**Background**

Laboratories and test rooms want a film record of what an optical instrument shows. Their instruments send out parallel light and do the focusing themselves. We need a 35 mm film camera that mounts on such an instrument and lets the operator focus and frame through the camera's own lens. We expect to sell 150 a year.

**Goals**
- Take 24 x 36 mm frames on standard 135 film, 38 mm apart, and count them.
- Show one degree of the instrument's field at least 2.5 mm long on the film.
- Let an operator standing behind the camera see at least the middle 15 mm of the frame, magnified at least 3.5 times, with 2.5 diopters of eye correction each way.
- Keep finder and film focus equal within 0.05 mm.
- Light is scarce: the finder may take none of it during the exposure. One exposure time, about 1/60 s, is enough.
- Make the camera ready for the next frame with one stroke of the thumb. It must not fire on a partly wound frame.
- Need no more than 8 N at any control in normal use.

**Constraints**
- The instruments clamp a plain barrel of 33 mm diameter and need at least 70 mm of it. The camera may hang by this barrel alone. It must also fit a 1/4-20 tripod screw.
- At most 260 mm long, 125 mm high and 1.4 kg.
- Levers worked by hand must survive 30 N, also at their stops or with the film jammed.
- Dry indoor use in full room light, with no battery or mains supply.
- Works cost of at most 2,000 euros, with at most 5,000 euros for tooling in all.

# The design

## What the instrument and the hand ask for

Parallel light comes to a focus one focal length behind the lens. One degree must cover 2.5 mm, so the focal length must be at least 2.5 / tan 1° = 143 mm. I take a stock 160 mm achromat, which gives 2.79 mm. A 200 mm lens would add 40 mm to a camera that is 235 mm long with its eyepiece run out, and would break the 260 mm limit.

Three load cases matter:
- **Hanging by the barrel.** With all of its 1.2 kg taken at the body's back, 98 mm behind the flange joint, the moment is 12 N x 98 mm = 1,180 N mm. The top flange screw is 42.6 mm from the flange's lower edge, so it carries about 28 N.
- **Jammed film.** 30 N at 34 mm on the winding lever is 1,020 N mm, six times the 165 N mm estimated for normal winding. The train needs a slipping clutch.
- **A rough pull on the finder's lever.** 30 N at 36 mm is 1,080 N mm on its shaft.

## Seeing through the lens without stealing light

| Choice | Taken | Rejected, and why |
|---|---|---|
| Finder | swinging mirror | fixed beam splitter: takes light during the exposure |
| Field | middle 18 mm | whole frame: too high |
| Shutter | cloth curtains at the film | leaf shutter in the barrel: must stand open for viewing, so the film needs a second blind |
| Mirror drive | finger lever | link to the release: more pieces and adjustment, against the cost aim |
| Body | milled | die casting: one die would use up the tooling budget |

The mirror stands at 45° in a box in front of the body. It sends the light up to a prism, which turns it back to a ground screen facing the operator. The eyepiece runs over the body, whose top is at 74 mm. A finder for the whole 43 mm diagonal, with the same 10 mm of rings and walls around it, would be 63 mm across. Its top would stand at 137 mm, against the limit of 125 mm. With an 18 mm field the top is at 112 mm.

From mirror to film is 60.3 mm. From mirror to screen is 73.6 mm, but 39 mm of this is glass, which counts as 39 / 1.517. That takes off 13.3 mm and makes the two paths equal.

Three shims of 0.15 mm and three of 0.05 mm lie about the screen, 0.3 mm on each side. Moved from one side to the other, they shift it by up to 0.3 mm each way in steps of 0.05 mm, so it is at most 0.025 mm out. Two 0.3 mm shims would leave 0.15 mm. That is inside the depth of focus, 160 / 24 x 0.03 = 0.2 mm, but three times what the brief allows.

An eye lens of 63 mm magnifies 250 / 63 = 4 times. One diopter needs 63² / 1,000 = 4 mm of travel. The ring's helix has a lead of 48 mm, so that is 30° of turn, and stops allow 3 diopters each way.

The finger lever swings 23.7° and lifts the mirror through 45° into a foam bumper. The raised carrier clears the beam by 2 mm and shades the film from the finder. A spring brings it back onto an eccentric pin, which sets the 45°.

## One stroke, one frame

The sprocket has 8 teeth, and 8 x 4.75 mm = 38 mm, so it makes one turn a frame. A 73-tooth gear on the lever's axis drives it and the shutter, each with 39 teeth. A frame therefore takes 360 x 39 / 73 = 192.3° of the lever. Overwind adds 3.2°, and the pawl may run idle for one ratchet tooth, 30°. That makes 225.5°, so the lever swings 235°.

A disc spring presses on the ratchet, which is set to slip at 240 N mm. With about 15 N mm from the lever's return spring, that is 7.5 N at the thumb, felt at the end of each full stroke. Normal winding is estimated at up to 165 N mm.

The wind shaft makes 0.975 of a turn a frame. Its 13 mm spool core would take up 39.8 mm of film, so the spool slips and keeps the film taut. The missing 1/40 turn moves the counter on by one of its 40 ticks.

A lug under the shutter gear stands over a hole in the deck only when the gear has made its full turn. Anywhere else it stops the release after 0.15 mm.

## Curtains that cross and stop

Both curtains wind onto one drum axis and are pulled across the gate by spring rollers. The first one's ribbons run at a mean radius of 6.85 mm through 320°, which is 38.3 mm for a 36 mm frame. A cam on its roller frees the second curtain after a set angle. Near the end of the run a cam on each curtain wedges under a leather shoe, which brakes it against rebound.

## Materials and processes at 150 a year

| Pieces | Material | Process, and what it asks |
|---|---|---|
| Body, mirror box, prism housing | aluminium 6061-T6, black | milled from block; round inside corners, pockets open to a side |
| Top cover, bottom plate, wind lever | brass C360, satin chrome | milled; 1.5 mm side walls on the cover |
| Lens tube, eyepiece rings | aluminium 6061-T6, black | turned from tube; thread reliefs |
| Loaded gears | 42CrMo4 | turned, reamed, hobbed on the bore |
| Sprocket, cam roller | brass C360 | turned, then milled |
| Door; hook | S355; O1, spring-tempered | laser cut and bent; one thickness |
| Ground pins and axles | stainless 420 | hardened and ground; reamed seats |
| Curtains | rubberised silk | laser cut flat, in one with their ribbons |
| Front coverings | rubber | pressed in a simple mould |

Weight decides on aluminium. The mirror box alone holds about 34 cm³ of metal, and in brass it would be 0.2 kg heavier, which is all the margin there is.

Bought: both achromats, screen, mirror, a prism ground to order, disc spring, O-rings, clips, spring pins, a dowel, washers, a nut and screws.

## Order of assembly

1. Fit latch, brakes, drum and rollers to the body. Glue on the curtains, then tension and lock the spring rollers.
2. Fit sprocket, spool, shafts, gears, release and gate plate.
3. Fit top cover, lever, slip clutch, counter and knob, then door, latch, bottom plate and coverings.
4. Build the mirror and its lever into the box, and set the box on the body.
5. Fit the lens tube and the prism tower, then screw the box to the body.
6. Fit screen and eyepiece. Set the objective for the film, then the mirror and the screen to match. The set screw that locks the mirror's stop is reached with the box's floor off.

## Check against the brief

| Target | Verdict |
|---|---|
| Frame 24 x 36 mm, spacing 38 mm, counter | met: gate 24 x 36 mm, 38.0 mm a turn, 40 ticks |
| One degree at least 2.5 mm | met: 2.79 mm |
| Field, magnification, eye correction | met: 18 mm (at least 15), 4 times (3.5), 3 diopters each way (2.5) |
| Focus equal within 0.05 mm | not met as drawn: shim steps of 0.05 mm leave 0.05 / 2 = 0.025 mm. Mirror and film must come back to their places within the other 0.025 mm, but film about 0.14 mm thick has 0.2 - 0.14 = 0.06 mm of play in its channel. That is 0.03 mm each way, already too much, so the gate plate's outer rails must be lowered by 0.03 mm, which halves it. The mirror's return is then to be tested |
| No light lost to the finder | met with the mirror up, 2 mm clear of the beam; open with it down |
| About 1/60 s | to be tested |
| One stroke; no firing on a part-wound frame | met: 226° needed of 235°; lug lock |
| At most 8 N | to be tested; friction is only estimated. The winding lever's slip must be held under 8 x 34 - 15 = 257 N mm |
| Barrel 33 mm, 70 mm long | met: 83 mm |
| Hanging; tripod | met: 28 N / 2.07 mm² = 14 MPa in an M2 steel screw, which yields above 300 MPa; 1/4-20 bush |
| 260 mm, 125 mm, 1.4 kg | met: 235 mm at full eyepiece travel, 112 mm, 1.2 kg |
| 30 N on levers | to be tested; the finder lever's brass shaft sees about 88 MPa of torsion. Its stop adds 1,080 / 5.4 = 200 N, whose bending of shaft and mirror axle must be worked out before release |
| Light-tight in room light; no battery or mains | to be tested; met: driven by hand and springs |
| Cost and tooling | not costed; served by milling, one shutter time and the hand-worked mirror. Quotes for pieces and moulds must be held against 2,000 and 5,000 euros |

Trade-offs I accept, except the two marked open:
- The slit opens at about 6 mm and widens to an estimated 20 mm as the curtains gather speed. This is meant to keep the exposure even.
- The tube's 24 mm bore trims the beam toward the frame's corners, so they are darker.
- The finder's image is upside down and reversed, and covers 29 % of the frame.
- Open: Nothing stops the operator from firing with the mirror down, which blanks the frame. The finger lever must lock the release, or the buyer be asked.
- A second stroke of the lever isn't locked; it only slips.
- Open: The prism cover's screws lie 1.65 mm from its edges, and four each in the box's lid and floor lie 2 mm from theirs, so their 4.4 mm counterbores break out. They must become M1.6, with 3 mm heads. Counterbores of 3.3 mm then leave a wall of 0.35 mm in lid and floor, but none in the prism cover, so there the heads must lie on its face, on screws 6 mm long.

design.py (build123d, millimetres) builds the pieces and their assembly, and ends with product, the parts list, where each made piece names the folder of its shop programs. Its other words: bodies: what moves as one, the first standing still; joins: how the copies of a body hold; joints: a tree, each at 0 in the pose drawn; stops: copies that meet at the end of a range; loops: pins that close a linkage; couples: gears, screws, belts and cables; followers: pushed along until they touch; springs: their two ends; order: each copy with the way it comes from, and how far; show: about six seconds of the product at work; stands: false if it is held, hung or bolted down; along: threaded on before the wire is fixed; pushed: stays until it is moved on; slings: cloth or cord fast to two bodies; bends: pressed aside as the other moves; limbs: a latch, tab or flap that bends as part of its piece; yearly: how many are made in a year; spec: the ratings, loads, sizes and flows of such a product. Part 1 of 3:

FILE: design.py
"""35 mm instrument camera with reflex housing, angle finder and lens tube."""
from functools import cache
from math import acos, asin, atan2, cos, degrees, dist, hypot, pi, radians, sin, tan

from build123d import *


# Film: 135 format, frame 36 x 24, perforation rows 28.2 apart
AXIS_Z, FILM_Y = 32.5, 28.8
GATE, ROWS = (36, 24), 28.2

# Body and covers
END_R, WIND, REWIND = 15.5, (-59, 15.5), (42.5, 15.5)
BASE_Z, RIM_Z, STEP_Z, TOP_Z, WALL = 2.2, 56, 66.5, 74, 1.5
SOLE_Z, FLOOR_Z, CEILING_Z, DECK_Z, ROOF_Z, WELL_Z, BAR_Z = 1.2, 9, 54, 58, 65.3, 6, 7
OPENING_Z, SEAT_Y, PAD_Y, GATE_X = (5, 54.5), 26.8, 11, (-34.6, 29.4)
GATE_Z, GATE_T, GATE_SAW, GATE_GROOVE = (5.9, 55.25), 1.7, 10, 1.85  # the gate plate's top edge lies in a sawn groove
SPOOL_ROOM, CASSETTE_ROOM, APERTURE = 23.5, 25.8, (38, 27)  # the 135 cassette is 25 across and 47.5 long
STUD, SMALL_BUTTON, COUNTER_DOT, RECESS = (-46.7, 46), (-38.5, 16.5), (-43, 9), (-11.5, 11.5, 7.5, 32)
HUMP = [(-46.7, -1), (-44, 21.5), (-34, 21.5), (-11.5, 28), (70, 28), (70, -1)]
BASE_SCREWS, GATE_SCREWS = [(-46, 6), (29.5, 6), (8, 25)], [(-14, 7.4), (14, 7.4)]
LEAF_X, DRUM_LATCH_Z, BRAKE_Z = (-4, 1), 16.2, (11, 48.9)
LEAF_SCREWS = [(x, z) for z in (DRUM_LATCH_Z, *BRAKE_Z) for x in LEAF_X]
LEAF_RELIEF = (2.6, PAD_Y - 3.2)  # their threads are tapped from the front, through reliefs that the back plate covers
TRIPOD, COVER_SCREW = (-4, 18), (-15, 60.5)
COVERING_Z, COVERING_STEP, COVERING_WRAP, COVERING_T, RIB = (6.6, 51.5), 3.2, 66, 1.1, 1.2
DOOR_T, KNUCKLE_R, SEAL_T, DOOR_GAP, SEAL_SEAT, SEAL_END = 1, 1.1, 2, 0.65, 0.6, 4  # the door squeezes its foam seal by 0.75
DOOR_R = END_R + DOOR_GAP
HINGE = (WIND[0] - DOOR_R + KNUCKLE_R, END_R - DOOR_T)
LATCH_X, LATCH_Y, LATCH_W, LATCH_LIFT = (58.05, 60.55), 12, 6, 2.5
LATCH_SCREWS, LATCH_SPRING_Z, CATCH, POCKET_DEPTH, THUMB_DEPTH = (19, 39), 7.5, (13.6, 30), 1.9, 0.8  # the catch lies between the bushes

# Wind train: 192 degrees of the lever turn sprocket and shutter shaft once. The wind shaft, with spool and counter,
# falls one tick short of a turn. Gears, ratchets and the door's latch are greased
MODULE, BACKLASH, DRIVE_TEETH, IDLER_TEETH, CLUTCH_TEETH, TWIN_TEETH, WIND_TEETH = 0.3, 0.04, 73, 26, 39, 39, 60
FRAME_TURN = 360 * CLUTCH_TEETH / DRIVE_TEETH
SPROCKET, DRUM, SPROCKET_D, SPROCKET_TEETH = (-42, 22.8), (-26, 19.2), 12, 8
WIND_GEAR_Z, DRIVE_GEAR_Z, IDLER_PIN_Z, IDLER_PIN_FIT = (56.4, 57.8), (DECK_Z + 0.05, 61), 51.5, 2.97
PUSH, GEAR_Z, BUSH_L, BUSH_Z, CROSS_PIN_D, CROSS_PIN_Z, DOG_Z = 1.7, 59.9, 3.4, 57.3, 1.5, 11.6, 10.95
RATCHET_TEETH, RATCHET_R, RATCHET_BORE, PAWL_T = 12, (4.2, 5.4), 6.05, 1.5
PAWL_PIVOT, PAWL_BACK, PAWL_SEAT, PAWL_Z, CHECK_Z = (6.6, -5.6), (7, -1.5), 10.6, 68.3, 61.7
LEVER_Z, LEVER_TOP, RATCHET_Z, DIAL_Z, NUT_Z = STEP_Z + 0.05, 69.5, PAWL_Z + 0.15, 72.35, 74.3
STROKE = 235  # one stroke winds a frame, even if the pawl first runs idle for a whole tooth of the ratchet
STOP_R, COIL_R, TANG_ANGLE, TANG_LAG, GROOVE_Z = 7.3, 11.5, 150, 60, 63.2
COIL_ROOM, TANG_DEPTH = (COIL_R - 2.2, COIL_R + 0.8), 2  # the lever's spring has room to close as it is wound
# Winding takes up to 165 N mm. The slip nut sets a disc spring to about 280 N, so that the ratchet slips at 240, which spares train and film
WASHER_Z, WASHER_D, WASHER_T = RATCHET_Z + PAWL_T + 0.6, 12.8, 0.5
# Release lock: a lug under the shutter gear stands over its hole in the deck only when the frame is fully wound
LOCK_D, LOCK_W, LOCK_HOLE_D, LOCK_HOLE_Z = (5.8, 8.8), 1.8, 3, 56.2

# Cloth shutter: 0.5 to 0.3 N pulls the second curtain over 38, and the first one, on whose cam the latch drags, is tensioned one turn more to match it.
# The slit opens at 6 and widens to about 20 as they gather speed, for about 1/60 s
DRUM_R, RIBBON_R, ROLLER_R, GUIDE_R, CLOTH, RUN, SLIT_ANGLE, LAG = 7, 6.75, 3, 1.6, 0.2, 320, 60, 250
DOG_R, CAM_R, DRUM_Z, RIBBON = 4.2, (6.2, 7.2), (16.3, 49.8), 2.5
STOP_PIN, OVERWIND = (6, 270), 6  # winding goes 6 degrees further than the check pawl and the latch need
CURTAIN_WIDTHS, LATH_X = (40, 30), (-19.4, -18.2)
GUIDE, ROLLERS = (26.4, DRUM[1] + DRUM_R - GUIDE_R), [(21.5, 22.35), (23.9, 14.8)]
PLUG_REACH = 4  # each tension plug is locked by the head of its own screw
PLUG_SCREWS = [(x - PLUG_REACH, y) for x, y in ROLLERS]
PIN_D = 2.02  # pins are s6, in holes reamed to 2 H7
HEAD_D, HEAD_FIT, SHANK_FIT = 2.12, 2.1, 2.05  # long pins are pressed by their heads only
DOG_ANGLE = 90 + degrees(asin((PIN_D + CROSS_PIN_D) / 2 / DOG_R))
LOCK_HOLE = sum(LOCK_D) / 4, OVERWIND / 2

# Mirror box
BOX_X, BOX_Y, BOX_Z, BOX_WALL, BOX_FRONT, PLATE_T, CORNER = 25, (-67, -4), (9.5, 58.5), 4, 7, 2.5, 2.5
LUG_X, LUG_Z, LUG_SCREW_X, LUG_SCREW_Z, RING_R, RING_T = (20, 29.5), (0.5, 70.5), 25.3, (4, 66.8), 26.6, 2.2
LUG_SCREWS = [(x, z) for z in LUG_SCREW_Z for x in (-LUG_SCREW_X, LUG_SCREW_X)]
LUG_RELIEF, LUG_DEPTH = (2.1, 2), 7.4  # the lower lug screws hold by the last 4 of their shanks
PLATE_SCREWS = [(s * x, y) for s in (-1, 1) for x, y in ((23, -19), (23, -50), (14.5, -63.3))]
BACK_SCREWS = [(x, z) for x in (-23, 23) for z in (21, 44)]
PIVOT, HOOK_X, HOOK_ANGLE, HOOK_PCD, HOOK_W = (-10, 51.5), -38.5, 45, 9.8, 5.5
MIRROR_Y, MIRROR_HINGE, MIRROR_ANGLE, MIRROR = -31.5, (-15, 49.5), 45, (24, 30, 1.5)
CARRIER_X, CARRIER_L, CARRIER_Z, CRANK, CRANK_SLOT, TANG_R = (-17.7, 15.4), 42, (-3, 3.5), 6, 2.2, 8
INNER_T, INNER_W, HUB_HEX = 3, 9, 4
REST_D, REST_JOURNAL, REST_THROW, REST_X = 5, 6, 0.4, 10  # an eccentric sets the mirror to 45 degrees

# Finder and lens tube
FINDER_Z, TOWER_X, TOWER_Y, TOWER_Z, BROW_Y, CHEEK_T, CHEEK_Z = 93, 16.5, (-47.5, -15), (64, 108.5), -10.5, 3.3, 73
SLOPE_Z, COVER_T, EAVE, PLINTH = 76.7, 3, 4, 2.3
CHEEK_SCREWS, SLOPE_SCREWS = [(-16.6, 102), (-21, 76.3), (-44.4, 76.3)], (6.5, 32.5)
TOWER_SCREWS = [(x, y) for x in (-13.5, 13.5) for y in (-44.5, -18)]
PRISM, GLASS_INDEX, EYE_FOCAL, OBJECTIVE_FOCAL = 20, 1.517, 63, 160  # the eyepiece magnifies 4 times
SHAFT_Y = MIRROR_Y - 0.2  # the pad presses the prism against the rear wall of its shaft
EYE_D, COLLAR_Y, SEAM_Y, RING_Y, FLUTE_Y, CAP_Y, EYE_Y = 31, -5.5, 10.3, 21.7, 28.3, 59.5, 66
RING_FLUTES, CAP_FLUTES, KNOB_FLUTES, DIOPTER_STEP, DIOPTER_SET = 121, 125, 72, 30, 12
LEAD, DIOPTERS, PIN_Y, SLEEVE_Y, O_RING_Y = 48, 3, 24, 44.5, 42  # a diopter is 4 of travel
DIOPTER_TURN = [DIOPTER_SET + way * DIOPTERS * DIOPTER_STEP for way in (-1, 1)]
EYE_GLASS = 1.2  # the glass of screen and eye lens lengthens the way between them
TUBE_D, TUBE_Y, FLANGE_D, FLANGE_Y, FLANGE_PCD, SHIM_T, SPIGOT_D = 33, -155, 45.6, -72, 39.6, 0.6, 28

# Slotted screws: clearance hole, counterbore and its depth for M2, depth of a milled slot
CLEAR, SINK, SINK_DEPTH, SLOT_DEPTH = 2.2, 4.4, 1.4, 0.6


def polar(r, angle, at=(0, 0)):
    return at[0] + r * cos(radians(angle)), at[1] + r * sin(radians(angle))


def bearing(a, b):
    return degrees(atan2(b[1] - a[1], b[0] - a[0]))


def idler_between(a, a_teeth, b, b_teeth):
    ra, rb, gap = MODULE * (a_teeth + IDLER_TEETH) / 2, MODULE * (b_teeth + IDLER_TEETH) / 2, dist(a, b)
    return polar(ra, bearing(a, b) - degrees(acos((ra**2 + gap**2 - rb**2) / (2 * ra * gap))), a)


def mesh_angles(train, first=0):
    """How far each gear of a train (centre, teeth) is turned to mesh with the one before."""
    angles = [first]
    for (a, za), (b, zb) in zip(train, train[1:]):
        angles.append((bearing(b, a) + ((bearing(a, b) - angles[-1]) * za + 180) / zb) % (360 / zb))
    return angles


TWIN, IDLER_AT = idler_between(WIND, DRIVE_TEETH, SPROCKET, CLUTCH_TEETH), idler_between(SPROCKET, CLUTCH_TEETH, DRUM, CLUTCH_TEETH)
_, IDLER_MESH, SPROCKET_MESH, TWIN_MESH, DRIVE_MESH = mesh_angles(
    [(DRUM, CLUTCH_TEETH), (IDLER_AT, IDLER_TEETH), (SPROCKET, CLUTCH_TEETH), (TWIN, IDLER_TEETH), (WIND, DRIVE_TEETH)])
_, WIND_MESH = mesh_angles([(TWIN, TWIN_TEETH), (WIND, WIND_TEETH)], TWIN_MESH)
CHECK_PIVOT = (DRUM[0] + PAWL_PIVOT[0], DRUM[1] + PAWL_PIVOT[1])
COVER_TANG = polar(COIL_R, TANG_ANGLE - TANG_LAG, WIND)
CRANK_PIN = polar(CRANK, 180 + MIRROR_ANGLE, MIRROR_HINGE)
HOOK_SWING = round(bearing(CRANK_PIN, PIVOT) - degrees(asin((PIVOT[1] - MIRROR_HINGE[1]) / dist(PIVOT, CRANK_PIN))), 1)
REST_PIN = polar(REST_D / 2 - CARRIER_Z[0], 270 + MIRROR_ANGLE, polar(CARRIER_L - 2, 180 + MIRROR_ANGLE, MIRROR_HINGE))
WALL_TANG, CARRIER_TANG = (polar(TANG_R, 180 + MIRROR_ANGLE + lag, MIRROR_HINGE) for lag in (TANG_LAG, 0))
MIRROR_AT = Rot(-MIRROR_ANGLE, 0, 0) * Pos(0, MIRROR_Y - MIRROR_HINGE[0], AXIS_Z - MIRROR_HINGE[1])
# The screen lies as far from the mirror as the film does, counting the prism's glass as air of 1 / index.
SCREEN_Y = FILM_Y - (FINDER_Z - AXIS_Z) + (FINDER_Z - TOWER_Z[0] + PRISM / 2) * (1 - 1 / GLASS_INDEX)
EYE_LENS_Y = round(SCREEN_Y + EYE_FOCAL + EYE_GLASS - LEAD * DIOPTER_SET / 360, 1)
OBJECTIVE_Y = FILM_Y - OBJECTIVE_FOCAL
SLOPE = Plane((0, TOWER_Y[0], SLOPE_Z), x_dir=(1, 0, 0), z_dir=(0, -1, 1))
SLOPE_L = (TOWER_Z[1] - SLOPE_Z) / sin(radians(45))
LOW = (Align.CENTER, Align.CENTER, Align.MIN)


def level(z):
    return Plane.XY.offset(z)


def front(y):
    """Sketch axes x and z; the normal points forward."""
    return Plane.XZ.offset(-y)


def rear(y):
    """Sketch axes -x and z; the normal points back."""
    return Plane((0, y, 0), x_dir=(-1, 0, 0), z_dir=(0, 1, 0))


def side(x, way=1):
    return Plane((x, 0, 0), x_dir=(0, way, 0), z_dir=(way, 0, 0))


def flipped(points):
    return [(-a, b) for a, b in points]


def under(z):
    """Sketch axes -x and y; the normal points down."""
    return Plane((0, 0, z), x_dir=(-1, 0, 0), z_dir=(0, 0, -1))


def shape(*points):
    face = Face(Wire.make_polygon(points))
    return face if face.normal_at().Z > 0 else -face


def window(x0, x1, y0, y1, r=0):
    face = shape((x0, y0), (x1, y0), (x1, y1), (x0, y1))
    return face.fillet_2d(r, face.vertices()) if r else face


def corners(outline):
    """(radius, z) points of a turned outline given as (diameter, z) or (diameter, z, chamfer)."""
    points, out = [Vector(p[0] / 2, p[1]) for p in outline], []
    for k, (p, given) in enumerate(zip(points, outline)):
        near = points[k - 1], points[(k + 1) % len(points)]
        out += [p + (q - p).normalized() * given[2] for q in near] if len(given) > 2 else [p]
    return [(p.X, p.Y) for p in out]


def half_section(outline):
    return Plane.XZ * shape(*corners(outline))


def band(start, heading, moves, thickness):
    """Section of a bent strip about its middle line. A move is a length, or (inside radius, degrees to the left)."""
    at, edges = start, []
    rim = lambda p, h, s: polar(s * thickness / 2, h + 90, p)
    edges.append(Edge.make_line(rim(at, heading, 1), rim(at, heading, -1)))
    for move in moves:
        if isinstance(move, tuple):
            r, turn = (move[0] + thickness / 2) * (1 if move[1] > 0 else -1), move[1]
            centre = polar(r, heading + 90, at)
            stations = [(polar(r, h - 90, centre), h) for h in (heading, heading + turn / 2, heading + turn)]
            edges += [Edge.make_three_point_arc(*(rim(p, h, s) for p, h in stations)) for s in (1, -1)]
            at, heading = stations[-1]
        else:
            edges += [Edge.make_line(rim(at, heading, s), rim(polar(move, heading, at), heading, s)) for s in (1, -1)]
            at = polar(move, heading, at)
    face = Face(Wire.combine([*edges, Edge.make_line(rim(at, heading, 1), rim(at, heading, -1))])[0])
    return face if face.normal_at().Z > 0 else -face


def arc_slot(r, start, sweep, width):
    with BuildSketch() as slot:
        with BuildLine(mode=Mode.PRIVATE) as path:
            CenterArc((0, 0), r, start, sweep)
        SlotArc(path.wire(), width)
    return slot.sketch


def tip_d(teeth):
    return MODULE * (teeth + 2)


def gear(teeth):
    """Involute teeth of 20 degrees, the first one on +x."""
    pitch = MODULE * teeth / 2
    involute = lambda r: tan(a := acos(min(1, pitch * cos(radians(20)) / r))) - a
    flank = [(r, degrees((pi * MODULE / 2 - BACKLASH) / (2 * pitch) + involute(pitch) - involute(r))) for r in (pitch - 1.25 * MODULE, pitch, pitch + MODULE)]
    edges = []
    for k in range(teeth):
        rise, fall, after = ([polar(r, 360 * n / teeth + s * a) for r, a in flank] for n, s in ((k, -1), (k, 1), (k + 1, -1)))
        edges += [Edge.make_three_point_arc(*rise), Edge.make_line(rise[2], fall[2]), Edge.make_three_point_arc(*fall[::-1]), Edge.make_line(fall[0], after[0])]
    return Face(Wire(edges))


def flutes(count):
    """Straight grip flutes, cut with the gear hob."""
    tooth = ((-1.25, -0.39), (1, -0.13), (1, 0.13), (-1.25, 0.39))
    return shape(*(polar(MODULE * (count / 2 + h), 360 * (k + a) / count) for k in range(count) for h, a in tooth))


def ratchet_teeth():
    face = shape(*(polar(r, 360 * k / RATCHET_TEETH) for k in range(RATCHET_TEETH) for r in RATCHET_R))
    return face.fillet_2d(0.5, [v for v in face.vertices() if hypot(v.X, v.Y) < RATCHET_R[0] + 0.1])


def pawl_room():
    """Room for a ratchet, its pawl and the pawl's spring."""
    with BuildSketch() as room:
        Circle(RATCHET_R[1] + 0.4)
        with Locations(PAWL_PIVOT):
            Circle(2.4)
        add(shape((0, 0), (PAWL_PIVOT[0] - 2.4, PAWL_PIVOT[1]), (PAWL_PIVOT[0] + 2.4, PAWL_PIVOT[1]), (9, 0.5), (0, 0.5)))
        add(window(7, PAWL_SEAT, PAWL_BACK[1] - 1.55, PAWL_BACK[1] + 1.55, 0.5))
    return room.sketch


def stadium(inset=0):
    with BuildSketch() as plan:
        with Locations(((WIND[0] + REWIND[0]) / 2, END_R)):
            SlotCenterToCenter(REWIND[0] - WIND[0], 2 * (END_R - inset))
    return plan.sketch


def link(length, width):
    with BuildSketch() as plan:
        with Locations((length / 2, 0)):
            SlotCenterToCenter(length, width)
    return plan.sketch


def hexagon(across):
    with BuildSketch() as plan:
        RegularPolygon(across / 2, 6, major_radius=False)
    return plan.sketch


def around(face):
    """What is cut from a turned blank to leave that outline."""
    return window(-15, 15, -15, 15) - face


def turned(outline):
    with BuildPart() as piece:
        revolve(half_section(outline), Axis.Z)
    return piece.part


# ---------------------------------------------------------------- Body and covers

BUSH_X, BLOCK_Y = LATCH_X[1] + 0.1 - BUSH_L, 2 * END_R - WALL - 0.1
# The door's knuckle lies in a blind trough, and the wall of the film chamber stands behind it
TROUGH_X, TROUGH = HINGE[0] + KNUCKLE_R + DOOR_T + 0.2, (HINGE[1] - KNUCKLE_R - DOOR_T - DOOR_GAP, 17.3, *OPENING_Z, 1)
# Rooms milled from the back: x0, x1, z0, z1, y of the floor, corner radius
ROOMS = [(-80, 65, *OPENING_Z, SEAT_Y, 0), (-69.5, WIND[0] + SPOOL_ROOM / 2, *OPENING_Z, END_R, 2),
         (GATE_X[1], REWIND[0] + CASSETTE_ROOM / 2 + 0.2, *OPENING_Z, END_R, 1.5), (40, 65, *OPENING_Z, END_R + 3.5, 0),
         (-55, GATE_X[0], FLOOR_Z, CEILING_Z, END_R, 2), (GATE_X[0] + 1, GATE_X[1] - 1, FLOOR_Z, CEILING_Z, PAD_Y, 2),
         (GATE_X[0] + 1, -8, FLOOR_Z, CEILING_Z, PAD_Y - 1.5, 2), (24, GATE_X[1] - 1, FLOOR_Z, 14, GUIDE[1] - 2, 0.75)]
GROOVE_AXIS = GATE_Z[1] + 0.15 - GATE_SAW / 2


def seal_seat():  # the back is sunk for the door's seal
    with BuildSketch() as seat:
        add(shape(WIND, REWIND, polar(30, SEAL_END, REWIND), (70, 40), (-80, 40), (-80, END_R)))
        add(stadium(SEAL_SEAT), mode=Mode.SUBTRACT)
        with Locations(polar(END_R - SEAL_SEAT + 6, SEAL_END, REWIND)):
            Circle(6)
    return seat.sketch


def gear_well():
    with BuildSketch() as well:
        for centre, teeth in ((WIND, WIND_TEETH), (TWIN, TWIN_TEETH)):
            with Locations(centre):
                Circle(tip_d(teeth) / 2 + 0.35)
    return well.sketch


def release_well():
    with BuildSketch() as well:
        with Locations(Pos(*WIND) * Rot(0, 0, bearing(WIND, DRUM))):
            add(link(dist(WIND, DRUM), 8))
        with Locations(SPROCKET):
            Circle(3)
    return well.sketch

def make_body():
    with BuildPart() as body:
        with BuildSketch(level(BASE_Z)) as plan:
            add(stadium())
            add(seal_seat(), mode=Mode.SUBTRACT)
            with Locations(HINGE):
                Circle(KNUCKLE_R + DOOR_T + 0.05)
            fillet([plan.vertices().sort_by_distance(polar(3, angle, HINGE))[0] for angle in (90, 270)], 6)
        extrude(amount=RIM_Z - BASE_Z)
        extrude(level(SOLE_Z) * stadium(WALL + 0.1), DECK_Z - SOLE_Z)  # top cover and bottom plate lap over it
        with BuildSketch(level(DECK_Z)):  # posts for the upper lugs
            with Locations((-LUG_SCREW_X, WALL + 3), (LUG_SCREW_X, WALL + 3)):
                Rectangle(6, 6)
        extrude(amount=LUG_Z[1] - DECK_Z)
        with BuildSketch(level(DECK_Z)):  # block for the check pawl
            add(window(CHECK_PIVOT[0] - 3.2, -12, CHECK_PIVOT[1] - 3, BLOCK_Y))
            with Locations(DRUM):
                Circle(tip_d(CLUTCH_TEETH) / 2 + 0.25, mode=Mode.SUBTRACT)
        extrude(amount=ROOF_Z - 0.1 - DECK_Z)
        extrude(Pos(*DRUM, CHECK_Z) * pawl_room(), 4, mode=Mode.SUBTRACT)
        with Locations((*REWIND, DECK_Z)):
            Cylinder(6, CHECK_Z - DECK_Z, align=LOW)
        for centre, d in ((WIND, SPOOL_ROOM), (REWIND, CASSETTE_ROOM)):
            with Locations(centre):
                Cylinder(d / 2, OPENING_Z[1], align=LOW, mode=Mode.SUBTRACT)
        for x0, x1, z0, z1, y, r in ROOMS:
            extrude(front(y) * window(x0, x1, z0, z1, r), 30, (0, 1, 0), mode=Mode.SUBTRACT)
        extrude(side(TROUGH_X) * window(*TROUGH), -6, mode=Mode.SUBTRACT)
        with BuildSketch(front(SEAT_Y)):
            with Locations((sum(GATE_X) / 2, GROOVE_AXIS)):
                SlotCenterToCenter(GATE_X[1] - GATE_X[0], GATE_SAW)
        extrude(amount=-GATE_GROOVE, mode=Mode.SUBTRACT)
        extrude(level(DECK_Z) * gear_well(), WIND_GEAR_Z[0] - DECK_Z, mode=Mode.SUBTRACT)
        with BuildSketch(front(0)):
            with Locations((0, AXIS_Z)):
                RectangleRounded(*APERTURE, 3)
        extrude(amount=-PAD_Y, mode=Mode.SUBTRACT)
        extrude(release_well(), BAR_Z, mode=Mode.SUBTRACT)
        with BuildSketch():
            with Locations(*PLUG_SCREWS):
                add(link(PLUG_REACH, 6.4))
        extrude(amount=WELL_Z, mode=Mode.SUBTRACT)
        for places, d, depth in (([WIND], 7, 4), ([REWIND], 8, 4), ([TWIN], IDLER_PIN_FIT, DECK_Z - IDLER_PIN_Z + 1), ([IDLER_AT], 2, 6), ([IDLER_AT], 3, DECK_Z - BUSH_Z),
                                 ([*ROLLERS, GUIDE], HEAD_FIT, 5), ([polar(*STOP_PIN, DRUM)], 2, 5), ([polar(*LOCK_HOLE, DRUM)], LOCK_HOLE_D, DECK_Z - LOCK_HOLE_Z)):
            with Locations(level(DECK_Z)), Locations(*places):
                Hole(d / 2, depth)
        with Locations(level(DECK_Z)), Locations(SPROCKET, DRUM):
            CounterBoreHole(1.525, 2.5, 0.8, 5)
        with Locations((*CHECK_PIVOT, CHECK_Z)):
            Hole(1, 6)
        for places, d, top in (([SPROCKET, DRUM], 3.1, FLOOR_Z), (ROLLERS, 4.4, FLOOR_Z), (PLUG_SCREWS, 2, FLOOR_Z), ([GUIDE], SHANK_FIT, FLOOR_Z), (BASE_SCREWS, 2, SOLE_Z + 6),
                               ([TRIPOD], 10, FLOOR_Z), ([HINGE], HEAD_FIT, OPENING_Z[0]), ([HINGE], SHANK_FIT, RIM_Z)):
            with Locations(*places):
                Cylinder(d / 2, top, align=LOW, mode=Mode.SUBTRACT)
        with Locations(front(0)):
            with Locations(*LUG_SCREWS[:2]):
                CounterBoreHole(1, LUG_RELIEF[0] / 2, LUG_RELIEF[1], LUG_DEPTH)
            with Locations(*LUG_SCREWS[2:]):
                Hole(1, 8)
            with Locations(*LEAF_SCREWS):
                CounterBoreHole(0.8, LEAF_RELIEF[0] / 2, LEAF_RELIEF[1], PAD_Y)
            with Locations(STUD):
                Hole(1.5, 5.5)
        for y, places, d, depth in ((SEAT_Y, GATE_SCREWS, 1.6, 4), (BLOCK_Y, [COVER_SCREW], 2, 5.5)):
            with Locations(*[rear(y) * Pos(-x, z) for x, z in places]):
                Cylinder(d / 2, depth, align=(Align.CENTER, Align.CENTER, Align.MAX), mode=Mode.SUBTRACT)
        with Locations(side(LATCH_X[1] + 0.1)), Locations(*[(LATCH_Y, z) for z in LATCH_SCREWS]):
            CounterBoreHole(1, 1.5, BUSH_L, 8)
    return body.part


def hump():
    with BuildSketch() as plan:
        add(shape(*HUMP))
        add(stadium(), mode=Mode.INTERSECT)
        fillet(plan.vertices().filter_by(lambda v: v.Y > END_R and v.X < 0), 3)
        fillet(plan.vertices().sort_by(Axis.X)[0], 1.5)
    return plan.sketch


ROUNDED_X = (-48.5, REWIND[0])  # the step's round edge runs out short of the hump, in front and behind


def make_top_cover():
    with BuildPart() as cover:
        extrude(level(RIM_Z) * stadium(), STEP_Z - RIM_Z)
        fillet(cover.edges().group_by(Axis.Z)[-1], 1)
        extrude(level(RIM_Z) * (stadium() & (window(ROUNDED_X[0], 70, 0, END_R) + window(ROUNDED_X[1], 70, 0, 2 * END_R))), STEP_Z - RIM_Z)
        extrude(level(STEP_Z) * hump(), TOP_Z - STEP_Z)
        fillet(cover.edges().group_by(Axis.Z)[-1], 1)
        extrude(level(TOP_Z) * window(*RECESS, 1.5), -0.5, mode=Mode.SUBTRACT)
        extrude(level(RIM_Z) * stadium(WALL), GROOVE_Z - 1 - RIM_Z, mode=Mode.SUBTRACT)
        extrude(level(RIM_Z) * (stadium(WALL) & window(-46, 70, WALL, 2 * END_R - WALL, 3)), ROOF_Z - RIM_Z, mode=Mode.SUBTRACT)
        with BuildSketch(level(RIM_Z)):
            add(window(-10, 70, WALL, 26.5, 3))
            add(window(-32, 0, WALL, 9, 3))
            add(stadium(WALL), mode=Mode.INTERSECT)
        extrude(amount=TOP_Z - WALL - RIM_Z, mode=Mode.SUBTRACT)
        with BuildSketch(level(GROOVE_Z)):  # grooves for the lever's spring and stop pin
            with Locations(WIND):
                Circle(COIL_ROOM[1])
                Circle(COIL_ROOM[0], mode=Mode.SUBTRACT)
                add(arc_slot(STOP_R, 180.6, STROKE - 1.2, 2.2))
        extrude(amount=STEP_Z - GROOVE_Z, mode=Mode.SUBTRACT)
        for place, d in ((WIND, 7.1), (REWIND, 5.1), (COVER_TANG, 0.8)):
            with Locations((*place, TOP_Z)):
                Hole(d / 2, TOP_Z - RIM_Z)
        with Locations((*SMALL_BUTTON, TOP_Z)):
            CounterBoreHole(2.05, 3.8, 2, 12)
        with Locations((*COUNTER_DOT, TOP_Z)):
            Hole(0.3, 0.3)
        with Locations(*[front(0) * Pos(*at) for at in LUG_SCREWS[2:]], rear(2 * END_R) * Pos(*flipped([COVER_SCREW])[0])):
            Hole(CLEAR / 2, WALL + 1)
    return cover.part


def make_bottom_plate():
    with BuildPart() as plate:
        extrude(stadium(), BASE_Z)
        fillet(plate.edges().group_by(Axis.Z)[0], 1)
        extrude(level(SOLE_Z) * stadium(WALL), BASE_Z - SOLE_Z, mode=Mode.SUBTRACT)  # its rim is a light trap
        with Locations(under(0)):
            with Locations(*flipped(BASE_SCREWS)):
                CounterSinkHole(CLEAR / 2, 2, BASE_Z, 90)
            with Locations(*flipped([TRIPOD])):
                Hole(6.6)
    return plate.part


def make_gate_plate():  # z runs from the seat toward the back
    film = FILM_Y - SEAT_Y
    with BuildPart() as plate:
        extrude(window(-GATE_X[1], -GATE_X[0], *GATE_Z), GATE_T)
        for way in (-1, 1):
            for near, far, height in ((15.8, 17.6, film), (17.6, 19.5, film + 0.2)):
                extrude(window(-GATE_X[1], -GATE_X[0], AXIS_Z + way * near, AXIS_Z + way * far), height)
        with BuildSketch():
            with Locations((0, AXIS_Z)):
                RectangleRounded(*GATE, 1)
        extrude(amount=film, mode=Mode.SUBTRACT)
        with Locations(*flipped(GATE_SCREWS)):
            Hole(0.9)
    return plate.part


DOOR_PATH = [(KNUCKLE_R, -270), DOOR_T, (DOOR_R, -90), REWIND[0] - WIND[0], (DOOR_R, -90), 5.6]
DOOR_Z, DOOR_MARGIN = (BASE_Z + 0.2, RIM_Z - 0.1), 12  # the hinge lugs take 12 degrees of the left bend
# The tongue's ramp of 25 degrees lifts the latch as the door shuts
TONGUE = [(CATCH[0] + y, CATCH[1] + z) for y, z in ((1.9, -3.4), (-3.7, -3.4), (-3.7, -0.4), (-0.5, 1.1), (-0.05, 1.1), (-0.05, -0.5), (1.9, -0.5))]
SEAL_BARS = (34, 22)  # how many degrees into the left and the right bend the seal's end bars reach
SEAL_Z, SEAL_WEB = (6, 52.5), (33, 37)  # its window, and the web that keeps it in shape while it is laid
SEAL_PATH = [(DOOR_R - SEAL_T, DOOR_MARGIN - 90), REWIND[0] - WIND[0], (DOOR_R - SEAL_T, SEAL_END - 90)]


def hinge_lugs():
    lug = shape(WIND, polar(20, 180 - DOOR_MARGIN, WIND), polar(20, 210, WIND))
    return [Solid.extrude(level(z - way * 0.2) * lug, (0, 0, 5 * way)) for z, way in zip(OPENING_Z, (-1, 1))]


def make_door():
    with BuildPart() as door:
        extrude(level(DOOR_Z[0]) * band(polar(KNUCKLE_R + DOOR_T / 2, 90, HINGE), 0, DOOR_PATH, DOOR_T), DOOR_Z[1] - DOOR_Z[0])
        add(hinge_lugs(), mode=Mode.SUBTRACT)
        extrude(side(REWIND[0]) * (window(0, END_R, 0, 60) - shape(*TONGUE)), 20, mode=Mode.SUBTRACT)
    return door.part


def make_door_seal():  # one closed frame of foam, which bears on the body all round the opening
    with BuildPart() as seal:
        extrude(level(DOOR_Z[0]) * band(polar(DOOR_R - SEAL_T / 2, 180 - DOOR_MARGIN, WIND), 90 - DOOR_MARGIN, SEAL_PATH, SEAL_T), DOOR_Z[1] - DOOR_Z[0])
        opening = shape(WIND, polar(20, 180 - SEAL_BARS[0], WIND), (WIND[0], 40), (REWIND[0], 40), polar(20, SEAL_BARS[1], REWIND), REWIND)
        extrude(level(SEAL_Z[0]) * (opening - window(*SEAL_WEB, 0, 50)), SEAL_Z[1] - SEAL_Z[0], mode=Mode.SUBTRACT)
    return seal.part


CASSETTE_SEAT = [(0, SOLE_Z), (CASSETTE_ROOM - 0.2, SOLE_Z), (CASSETTE_ROOM - 0.2, 6.1, 0.5), (0, 6.1)]


def make_cassette_seat():  # holds the cassette level with the gate
    return turned(CASSETTE_SEAT)


def make_door_latch():  # x is the body's y, y its z, and z runs outward
    thick, (y, z) = LATCH_X[1] - LATCH_X[0], CATCH
    with BuildPart() as latch:
        extrude(window(LATCH_Y - LATCH_W / 2, LATCH_Y + LATCH_W / 2, BASE_Z + 0.3, RIM_Z + 0.5), thick)
        extrude(level(thick) * window(0, 20, RIM_Z - 6, RIM_Z - 0.7), -THUMB_DEPTH, mode=Mode.SUBTRACT)
        with BuildSketch():  # the catch for the door's tongue
            add(window(y - 3.9, y, z - LATCH_LIFT - 4, z + 2.7, 1))
            add(window(y - 3.9, 20, z - LATCH_LIFT - 4, z, 1))
        extrude(amount=POCKET_DEPTH, mode=Mode.SUBTRACT)
        extrude(window(LATCH_Y - 1.5, LATCH_Y + 1.5, LATCH_SPRING_Z, LATCH_SCREWS[0] - 2, 0.5), POCKET_DEPTH, mode=Mode.SUBTRACT)
        with BuildSketch():
            with Locations(*[(LATCH_Y, z - LATCH_LIFT / 2) for z in LATCH_SCREWS]):
                SlotOverall(LATCH_LIFT + 3.04, 3.1, rotation=90)
        extrude(amount=thick, mode=Mode.SUBTRACT)
    return latch.part


PRESSURE_X, PRESSURE_W, PRESSURE_T, LEAF_T, LEAF_W, LEAF_ANGLE = (-48.5, 27), 39, 0.8, 0.2, 10, 6
LEAF_RISE = END_R + DOOR_R - (FILM_Y + 0.2 + PRESSURE_T) - LEAF_T
LEAF_SLANT = (LEAF_RISE - 2 * (2 + LEAF_T / 2) * (1 - cos(radians(LEAF_ANGLE)))) / sin(radians(LEAF_ANGLE))
LEAF_PATH = [3, (2, LEAF_ANGLE), LEAF_SLANT, (2, -LEAF_ANGLE), 10, (2, -LEAF_ANGLE), LEAF_SLANT, (2, LEAF_ANGLE), 3]


def make_pressure_plate():  # it reaches over the sprocket, whose teeth run in two windows, and holds the film down on them
    with BuildPart() as plate:
        with BuildSketch():
            add(window(-PRESSURE_X[1], -PRESSURE_X[0], -PRESSURE_W / 2, PRESSURE_W / 2, 2))
            with Locations((-SPROCKET[0], -ROWS / 2), (-SPROCKET[0], ROWS / 2)):
                RectangleRounded(9, 3, 0.5, mode=Mode.SUBTRACT)
        extrude(amount=PRESSURE_T)
    return plate.part


def make_pressure_leaf():
    with BuildPart() as leaf:
        extrude(band((0, 0), 0, LEAF_PATH, LEAF_T), LEAF_W)
    return leaf.part


RIBS = [COVERING_Z[0] + 0.9 + k * RIB for k in range(int((COVERING_Z[1] - COVERING_Z[0] - 1.5) / RIB) + 1)]
COVERING_FLAT = {-1: -WIND[0] - RING_R - 0.3, 1: REWIND[0] - RING_R - 0.3}


def ribbed_section():
    face = window(END_R, END_R + COVERING_T, *COVERING_Z)
    return face - [window(END_R + COVERING_T - 0.3, END_R + 2, z - 0.2, z + 0.2) for z in RIBS]


def covering_face(way):
    """A front covering seen from the front, with x counted outward from the body's middle."""
    end, (low, high) = RING_R + 0.3 + COVERING_FLAT[way], COVERING_Z
    with BuildSketch() as face:
        add(shape((20, low), (end + 30, low), (end + 30, high - COVERING_STEP), (end + 9, high - COVERING_STEP), (end + 6.4, high), (20, high)))
        for z in (-1, 1):
            add(shape((20, AXIS_Z + z * 7.6), (LUG_X[1] + 0.2, AXIS_Z + z * 17.3), (LUG_X[1] + 0.2, AXIS_Z + z * 40), (20, AXIS_Z + z * 40)), mode=Mode.SUBTRACT)
        if way < 0:
            with Locations((-STUD[0], STUD[1] + 5)):
                SlotCenterToCenter(10, 10.4, rotation=90, mode=Mode.SUBTRACT)
        fillet(face.vertices().filter_by(lambda v: v.Y > STUD[1] + 1 and LUG_X[1] + 1 < v.X < end + 20), 1.5)
    return face.sketch


def make_covering(way):  # glued on the face, not sunk into it
    end = RING_R + 0.3 + COVERING_FLAT[way]
    with BuildPart() as covering:
        section = Plane((end, END_R, 0), x_dir=(0, -1, 0), z_dir=(-1, 0, 0)) * ribbed_section()
        extrude(section, COVERING_FLAT[way], (-1, 0, 0))
        revolve(section, Axis((end, END_R, 0), (0, 0, 1)), COVERING_WRAP)
        extrude(front(END_R) * covering_face(way), 20, mode=Mode.INTERSECT)
        if way < 0:
            mirror(about=Plane.YZ, mode=Mode.REPLACE)
    return covering.part


def make_left_covering():
    return make_covering(-1)


def make_right_covering():
    return make_covering(1)


def make_back_covering():
    with BuildPart() as covering:
        extrude(Plane.YZ * Pos(-END_R, 0) * ribbed_section(), REWIND[0] - WIND[0], (1, 0, 0))
    return covering.part


STUD_D, STUD_H, STUD_RIM = 8.4, 3, 0.6
STUD_PIN = [(0, -4.5), (3.03, -4.5, 0.3), (3.03, 0), (STUD_D, 0), (STUD_D, STUD_RIM)]


def make_stud():
    with BuildPart() as stud:
        with BuildSketch(Plane.XZ):
            with BuildLine():
                pin = Polyline(corners([*STUD_PIN, (0, STUD_H)])[:-1])
                TangentArc((0, STUD_H), pin @ 1, tangent=(1, 0))
                Line((0, STUD_H), pin @ 0)
            make_face()
        revolve(axis=Axis.Z)
    return stud.part


# Tripod thread 1/4-20 UNC
TRIPOD_BUSH = [(6.35, 0), (13, 0, 0.3), (13, SOLE_Z), (8.7, SOLE_Z), (8.7, 2.8), (10, 2.8), (10, 12, 0.6), (0, 12), (0, 9), (6.35, 9)]
SPANNER_HOLES, SPANNER_D = [(0, -4.7), (0, 4.7)], 1.2  # for a pin spanner


def make_tripod_bush():
    with BuildPart() as bush:
        revolve(half_section(TRIPOD_BUSH), Axis.Z)
        with Locations(*SPANNER_HOLES):
            Hole(SPANNER_D / 2, 0.8)
    return bush.part


# ---------------------------------------------------------------- Winding and release

SPOOL_Z, CLIP_Z, ROW_Z = (13.4, OPENING_Z[1] - 0.1), 12, (AXIS_Z - ROWS / 2, AXIS_Z + ROWS / 2)
ROD_D, ROD_BORE, ROD_STEP_Z, DRIVE_BORE = (3, 2.1), (3.15, 2.2), 47.5, 4.3  # the release rod runs in the wind shaft, and this in the drive shaft
WIND_SHAFT = [(ROD_BORE[0], 10.6), (5.96, 10.6, 0.3), (5.96, CLIP_Z), (5, CLIP_Z), (5, CLIP_Z + 0.75), (5.96, CLIP_Z + 0.75), (5.96, SPOOL_Z[1]), (6.96, SPOOL_Z[1]),
              (6.96, WIND_GEAR_Z[0]), (tip_d(WIND_TEETH), WIND_GEAR_Z[0]), (tip_d(WIND_TEETH), WIND_GEAR_Z[1]), (6.96, WIND_GEAR_Z[1]), (6.96, DRIVE_GEAR_Z[0]),
              (DRIVE_BORE - 0.04, DRIVE_GEAR_Z[0]), (DRIVE_BORE - 0.04, DIAL_Z), (3.05, DIAL_Z), (3.05, DIAL_Z + 0.9), (3.5, DIAL_Z + 0.9), (3.5, NUT_Z, 0.2),
              (ROD_BORE[1], NUT_Z), (ROD_BORE[1], ROD_STEP_Z + 0.6), (ROD_BORE[0], ROD_STEP_Z + 0.6)]
DRIVE_TOP, TAB_SLOT = DIAL_Z - 0.1, 1.5
DRIVE_SHAFT = [(DRIVE_BORE, DRIVE_GEAR_Z[0]), (tip_d(DRIVE_TEETH), DRIVE_GEAR_Z[0]), (tip_d(DRIVE_TEETH), DRIVE_GEAR_Z[1]), (6.96, DRIVE_GEAR_Z[1]), (6.96, RATCHET_Z),
               (6, RATCHET_Z), (6, DRIVE_TOP, 0.2), (DRIVE_BORE, DRIVE_TOP)]


def make_wind_shaft():
    with BuildPart() as shaft:
        revolve(half_section(WIND_SHAFT), Axis.Z)
        extrude(level(WIND_GEAR_Z[0]) * around(gear(WIND_TEETH)), WIND_GEAR_Z[1] - WIND_GEAR_Z[0], mode=Mode.SUBTRACT)
    return shaft.part


def make_drive_shaft():
    with BuildPart() as shaft:
        revolve(half_section(DRIVE_SHAFT), Axis.Z)
        extrude(level(DRIVE_GEAR_Z[0]) * around(gear(DRIVE_TEETH)), DRIVE_GEAR_Z[1] - DRIVE_GEAR_Z[0], mode=Mode.SUBTRACT)
        extrude(level(WASHER_Z - 0.1) * window(-4, 4, -TAB_SLOT / 2, TAB_SLOT / 2), 3, mode=Mode.SUBTRACT)
    return shaft.part


def make_slip_washer():  # backs the disc spring; its tabs keep the slip from turning the nut
    with BuildPart() as washer:
        with BuildSketch():
            Circle(WASHER_D / 2)
            Circle(3.05, mode=Mode.SUBTRACT)
            Rectangle(7, TAB_SLOT - 0.2)
            Circle(2.3, mode=Mode.SUBTRACT)
        extrude(amount=WASHER_T)
    return washer.part


SLIP_NUT_T = DRIVE_TOP - WASHER_Z - WASHER_T


def make_slip_nut():
    with BuildPart() as nut:
        revolve(half_section([(6, 0), (WASHER_D, 0), (WASHER_D, SLIP_NUT_T), (6, SLIP_NUT_T)]), Axis.Z)
        with Locations(*SPANNER_HOLES):
            Hole(SPANNER_D / 2)
    return nut.part

SPOOL = [(6, SPOOL_Z[0]), (20, SPOOL_Z[0]), (20, AXIS_Z - 18), (13, AXIS_Z - 18), (13, AXIS_Z + 18), (20, AXIS_Z + 18), (20, AXIS_Z + 19.5), (12, AXIS_Z + 19.5),
         (12, SPOOL_Z[1]), (6, SPOOL_Z[1])]
SLIT, SLIT_FLOOR, FILM_PINS, FILM_PIN_FLOOR = 0.5, 3.8, [(3, z) for z in ROW_Z], 2.7


def make_spool():  # the leader goes into a slit that runs from end to end, and a pin that leans forward hooks its perforation
    with BuildPart() as spool:
        revolve(half_section(SPOOL), Axis.Z)
        extrude(window(-SLIT / 2, SLIT / 2, SLIT_FLOOR, 11), SPOOL_Z[1], mode=Mode.SUBTRACT)
        with Locations(rear(FILM_PIN_FLOOR)), Locations(*flipped(FILM_PINS)):
            Cylinder(CROSS_PIN_D / 2, 5, align=LOW, mode=Mode.SUBTRACT)
    return spool.part


LEVER_ARM = [(0, 13.3), (22, 13.6), (30, 17), (34, 15), (33, 12), (23, 8.8), (0, 7)]


def make_wind_lever():
    with BuildPart() as lever:
        with BuildSketch() as plan:
            add(shape(*LEVER_ARM))
            fillet(plan.vertices().filter_by(lambda v: v.X > 29), 2)
            fillet(plan.vertices().filter_by(lambda v: 20 < v.X < 24), 12)
            Circle(13.3)
            fillet(plan.vertices().sort_by_distance((10.7, 7.8))[0], 2)
        extrude(level(LEVER_Z) * plan.sketch, LEVER_TOP - LEVER_Z)
        extrude(level(LEVER_Z) * (plan.sketch & window(25, 40, 0, 20)), DIAL_Z - 0.1 - LEVER_Z)
        with Locations(level(LEVER_Z)):
            Cylinder(12.03, DIAL_Z - 0.1 - LEVER_Z, align=LOW)
        extrude(level(PAWL_Z) * pawl_room(), DIAL_Z - PAWL_Z, mode=Mode.SUBTRACT)
        with Locations(level(PAWL_Z + PAWL_T)):
            Cylinder(WASHER_D / 2 + 0.3, 3, align=LOW, mode=Mode.SUBTRACT)
        for place, d in (((0, 0), 7), (PAWL_PIVOT, 2), ((-STOP_R, 0), 2)):
            with Locations((*place, DIAL_Z)):
                Hole(d / 2, 7)
        with Locations((*polar(COIL_R, TANG_ANGLE), LEVER_Z)):  # for the spring's tang
            Cylinder(0.4, TANG_DEPTH, align=LOW, mode=Mode.SUBTRACT)
    return lever.part


BEZEL = [(24, LEVER_TOP), (26.4, LEVER_TOP, 0.3), (26.4, DIAL_Z - 0.3), (24.8, DIAL_Z + 1.1), (24, DIAL_Z + 1.1)]


def make_bezel():
    return turned(BEZEL)


def make_ratchet():
    with BuildPart() as ratchet:
        with BuildSketch():
            add(ratchet_teeth())
            Circle(RATCHET_BORE / 2, mode=Mode.SUBTRACT)
        extrude(amount=PAWL_T)
    return ratchet.part


def make_pawl():  # drawn about its ratchet's centre
    with BuildPart() as pawl:
        with BuildSketch() as plan:
            add(shape((RATCHET_R[0] + 0.02, -0.02), (PAWL_BACK[0], -0.02), (PAWL_BACK[0], -2.8), polar(2, 30, PAWL_PIVOT), polar(2, 150, PAWL_PIVOT), (4.95, -3.2)))
            fillet(plan.vertices().sort_by(Axis.X)[0], 0.52)
            with Locations(PAWL_PIVOT):
                Circle(2)
                Circle(1.275, mode=Mode.SUBTRACT)
        extrude(amount=PAWL_T)
    return pawl.part


PAWL_PIN = [(0, -1.7), (PIN_D, -1.7, 0.2), (PIN_D, 0), (2.5, 0), (2.5, PAWL_T + 0.25), (3.4, PAWL_T + 0.25), (3.4, PAWL_T + 1), (0, PAWL_T + 1)]


def make_pawl_pin():
    return turned(PAWL_PIN)


DIAL_TOP, DIAL_SEAT, DIAL_HUB, DIAL_R, COLLAR_R, FRAMES = DIAL_Z + 0.95, DIAL_Z + 0.5, DIAL_Z + 1.15, 11.85, 7.8, 40
DIAL = [(8.4, DIAL_Z), (2 * DIAL_R, DIAL_Z), (2 * DIAL_R, DIAL_TOP), (2 * COLLAR_R, DIAL_TOP), (2 * COLLAR_R, DIAL_TOP + 1), (13.2, DIAL_TOP + 1), (13.2, DIAL_HUB),
        (6.4, DIAL_HUB), (6.4, DIAL_SEAT), (8.4, DIAL_SEAT)]
TICKS = [(1.2, FRAMES), (2.2, FRAMES // 5)]  # length, number


def make_counter_dial():
    with BuildPart() as dial:
        revolve(half_section(DIAL), Axis.Z)
        with Locations(level(DIAL_TOP)), PolarLocations(COLLAR_R + 0.2, FRAMES):
            Cylinder(0.5, 2, align=LOW, mode=Mode.SUBTRACT)
        for long, count in TICKS:
            with Locations(level(DIAL_TOP)), PolarLocations(DIAL_R - long / 2, count):
                Box(long + 0.1, 0.2, 0.2, rotation=(45, 0, 0), mode=Mode.SUBTRACT)
    return dial.part


BUTTON_Z, BUTTON_TOP, WAVE_GAP = NUT_Z + PUSH, 79.3, 0.7
CENTRE_NUT = [(3.5, DIAL_SEAT), (6.3, DIAL_SEAT), (6.3, DIAL_HUB + WAVE_GAP), (12.8, DIAL_HUB + WAVE_GAP), (12.8, BUTTON_Z + 0.6, 0.3), (11.4, BUTTON_Z + 0.6),
              (5.4, BUTTON_Z + 0.1), (5.4, NUT_Z), (3.5, NUT_Z)]
SHUTTER_BUTTON = [(1.6, BUTTON_Z), (5.2, BUTTON_Z), (5.2, BUTTON_TOP, 0.5), (1.6, BUTTON_TOP)]
BAR_T, ARM_T, ROD_THREAD = 2, 1.2, (4.7, 10)  # the shutter fires after 1.4 of the stroke, which is set by screwing the rod in its bar
ROD_TIP, ROD_SLOT, NUT_SLOT = (BUTTON_Z + 0.9, BUTTON_Z + 2.6), 1, (5.2, 1)
RELEASE_ROD = [(0, ROD_THREAD[0]), (ROD_D[0], ROD_THREAD[0], 0.4), (ROD_D[0], ROD_STEP_Z), (ROD_D[1], ROD_STEP_Z),
               (ROD_D[1], BUTTON_Z), (1.2, BUTTON_Z), (1.2, ROD_TIP[0]), (1.6, ROD_TIP[0]), (1.6, ROD_TIP[1], 0.2), (0, ROD_TIP[1])]


def make_centre_nut():
    with BuildPart() as nut:
        revolve(half_section(CENTRE_NUT), Axis.Z)
        with BuildSketch(level(NUT_Z)):  # slot for a forked key, under the button
            SlotOverall(*NUT_SLOT)
        extrude(amount=-SLOT_DEPTH, mode=Mode.SUBTRACT)
    return nut.part


def make_shutter_button():
    return turned(SHUTTER_BUTTON)


def make_release_rod():  # a screwdriver sets and holds it from below
    with BuildPart() as rod:
        revolve(half_section(RELEASE_ROD), Axis.Z)
        with Locations(level(ROD_THREAD[0])):
            Box(4, ROD_SLOT, 2 * SLOT_DEPTH, mode=Mode.SUBTRACT)
    return rod.part


def make_release_bar():
    with BuildPart() as bar:
        extrude(link(dist(WIND, DRUM), 6.4), BAR_T)
        for x, d in ((0, 3), (dist(WIND, DRUM), 3.5)):
            with Locations((x, 0)):
                Hole(d / 2)
    return bar.part


IDLER_Z = DECK_Z + 0.05, BUSH_Z + BUSH_L - 0.05, GEAR_Z + 1.6
IDLER = [(3, IDLER_Z[0]), (tip_d(IDLER_TEETH), IDLER_Z[0]), (tip_d(IDLER_TEETH), IDLER_Z[2]), (4.2, IDLER_Z[2]), (4.2, IDLER_Z[1]), (3, IDLER_Z[1])]
BUSH = [(2.05, 0), (2.96, 0), (2.96, BUSH_L), (2.05, BUSH_L)]


def make_idler():
    with BuildPart() as idler:
        extrude(level(IDLER_Z[0]) * gear(IDLER_TEETH), IDLER_Z[2] - IDLER_Z[0])
        with Locations(level(IDLER_Z[2])):
            CounterBoreHole(1.5, 2.1, IDLER_Z[2] - IDLER_Z[1], 4)
    return idler.part


TWIN_Z, TWIN_HEX = (WIND_GEAR_Z[0] + 0.05, WIND_GEAR_Z[1] + 0.05), 4.5
TWIN_IDLER = [(3.05, TWIN_Z[0]), (5.4, TWIN_Z[0]), (5.4, TWIN_Z[1]), (tip_d(IDLER_TEETH), TWIN_Z[1]), (tip_d(IDLER_TEETH), IDLER_Z[2]), (3.05, IDLER_Z[2])]


def make_twin_idler():  # lies between drive shaft and sprocket gear, and carries the twin gear on a hexagon
    with BuildPart() as idler:
        revolve(half_section(TWIN_IDLER), Axis.Z)
        extrude(level(TWIN_Z[1]) * around(gear(IDLER_TEETH)), IDLER_Z[2] - TWIN_Z[1], mode=Mode.SUBTRACT)
        extrude(level(TWIN_Z[0]) * around(hexagon(TWIN_HEX + 0.02)), TWIN_Z[1] - TWIN_Z[0], mode=Mode.SUBTRACT)
    return idler.part


def make_twin_gear():  # drives the wind shaft
    with BuildPart() as wheel:
        extrude(level(TWIN_Z[0]) * (gear(TWIN_TEETH) - hexagon(TWIN_HEX)), TWIN_Z[1] - TWIN_Z[0])
    return wheel.part


def make_bush():  # a screw clamps it, and the idler or the door's latch runs on it
    return turned(BUSH)


SPRING_Z, ARM_Z, SHAFT_CLIP_Z = (DECK_Z - 0.8, 62), ROOF_Z - ARM_T, BAR_Z - BAR_T - 0.65
CLUTCH_TOP, CLUTCH_HEX = 65, 2  # a hexagon times each gear to its cross pin
CLUTCH_SEAT, HEX_Z = 2.5, 63  # under it a round seat centres the gear
CLUTCH_SHAFT = [(0, SHAFT_CLIP_Z - 1), (3, SHAFT_CLIP_Z - 1, 0.2), (3, SHAFT_CLIP_Z), (2.3, SHAFT_CLIP_Z), (2.3, SHAFT_CLIP_Z + 0.65), (3, SHAFT_CLIP_Z + 0.65),
                (3, SPRING_Z[1] - 0.5), (CLUTCH_SEAT + 0.02, SPRING_Z[1] - 0.2), (CLUTCH_SEAT + 0.02, CLUTCH_TOP, 0.3), (0, CLUTCH_TOP)]


def make_clutch_shaft():
    with BuildPart() as shaft:
        revolve(half_section(CLUTCH_SHAFT), Axis.Z)
        extrude(level(HEX_Z) * around(hexagon(CLUTCH_HEX + 0.02)), CLUTCH_TOP - HEX_Z, mode=Mode.SUBTRACT)
        with Locations(rear(0) * Pos(0, CROSS_PIN_Z)):
            Hole(CROSS_PIN_D / 2, 3)
    return shaft.part


def clutch_blank(hub_d, top):
    tip = tip_d(CLUTCH_TEETH)
    return [(5, GEAR_Z), (tip, GEAR_Z), (tip, GEAR_Z + 1.5), (hub_d, GEAR_Z + 1.5), (hub_d, top), (CLUTCH_HEX, top), (CLUTCH_HEX, HEX_Z),
            (CLUTCH_SEAT, HEX_Z), (CLUTCH_SEAT, SPRING_Z[1]), (5, SPRING_Z[1])]


LOCK_Z, SPROCKET_GEAR = DECK_Z + 0.15, clutch_blank(7, ARM_Z)
SHUTTER_GEAR = [(LOCK_D[0], GEAR_Z), (LOCK_D[0], LOCK_Z), (LOCK_D[1], LOCK_Z), (LOCK_D[1], GEAR_Z), *clutch_blank(2 * RATCHET_R[1], CLUTCH_TOP)[1:], (5, GEAR_Z)]


def clutch_gear(blank):
    with BuildPart() as wheel:
        revolve(half_section(blank), Axis.Z)
        extrude(level(GEAR_Z) * around(gear(CLUTCH_TEETH)), 1.5, mode=Mode.SUBTRACT)
        extrude(hexagon(CLUTCH_HEX), CLUTCH_TOP, mode=Mode.SUBTRACT)
    return wheel.part


def make_sprocket_gear():
    return clutch_gear(SPROCKET_GEAR)


def make_shutter_gear():
    with BuildPart() as wheel:
        add(clutch_gear(SHUTTER_GEAR))
        extrude(level(GEAR_Z + 1.5) * around(ratchet_teeth()), 4, mode=Mode.SUBTRACT)
        extrude(level(LOCK_Z) * around(window(0, 9, -LOCK_W / 2, LOCK_W / 2)), GEAR_Z - LOCK_Z, mode=Mode.SUBTRACT)
    return wheel.part


ROW_W, CUP_D, CUP_Z, DOG_CUP_Z, SPROCKET_TOP = 2.2, 7, CROSS_PIN_Z - 0.7, CROSS_PIN_Z + 0.9, CEILING_Z - 0.2
GAP_R, GAP_W, GAP_LAND = 6.85, 2.5, 14  # the gaps between the teeth are sunk under the film, so that the flanks are steep where they drive it
SPROCKET_BLANK = [(CUP_D, FLOOR_Z), (11, FLOOR_Z), (11, ROW_Z[0] - ROW_W / 2), (14, ROW_Z[0] - ROW_W / 2), (14, ROW_Z[0] + ROW_W / 2), (SPROCKET_D, ROW_Z[0] + ROW_W / 2),
                  (SPROCKET_D, ROW_Z[1] - ROW_W / 2), (14, ROW_Z[1] - ROW_W / 2), (14, ROW_Z[1] + ROW_W / 2), (11, ROW_Z[1] + ROW_W / 2), (11, SPROCKET_TOP),
                  (3.1, SPROCKET_TOP), (3.1, CUP_Z), (CUP_D, CUP_Z)]
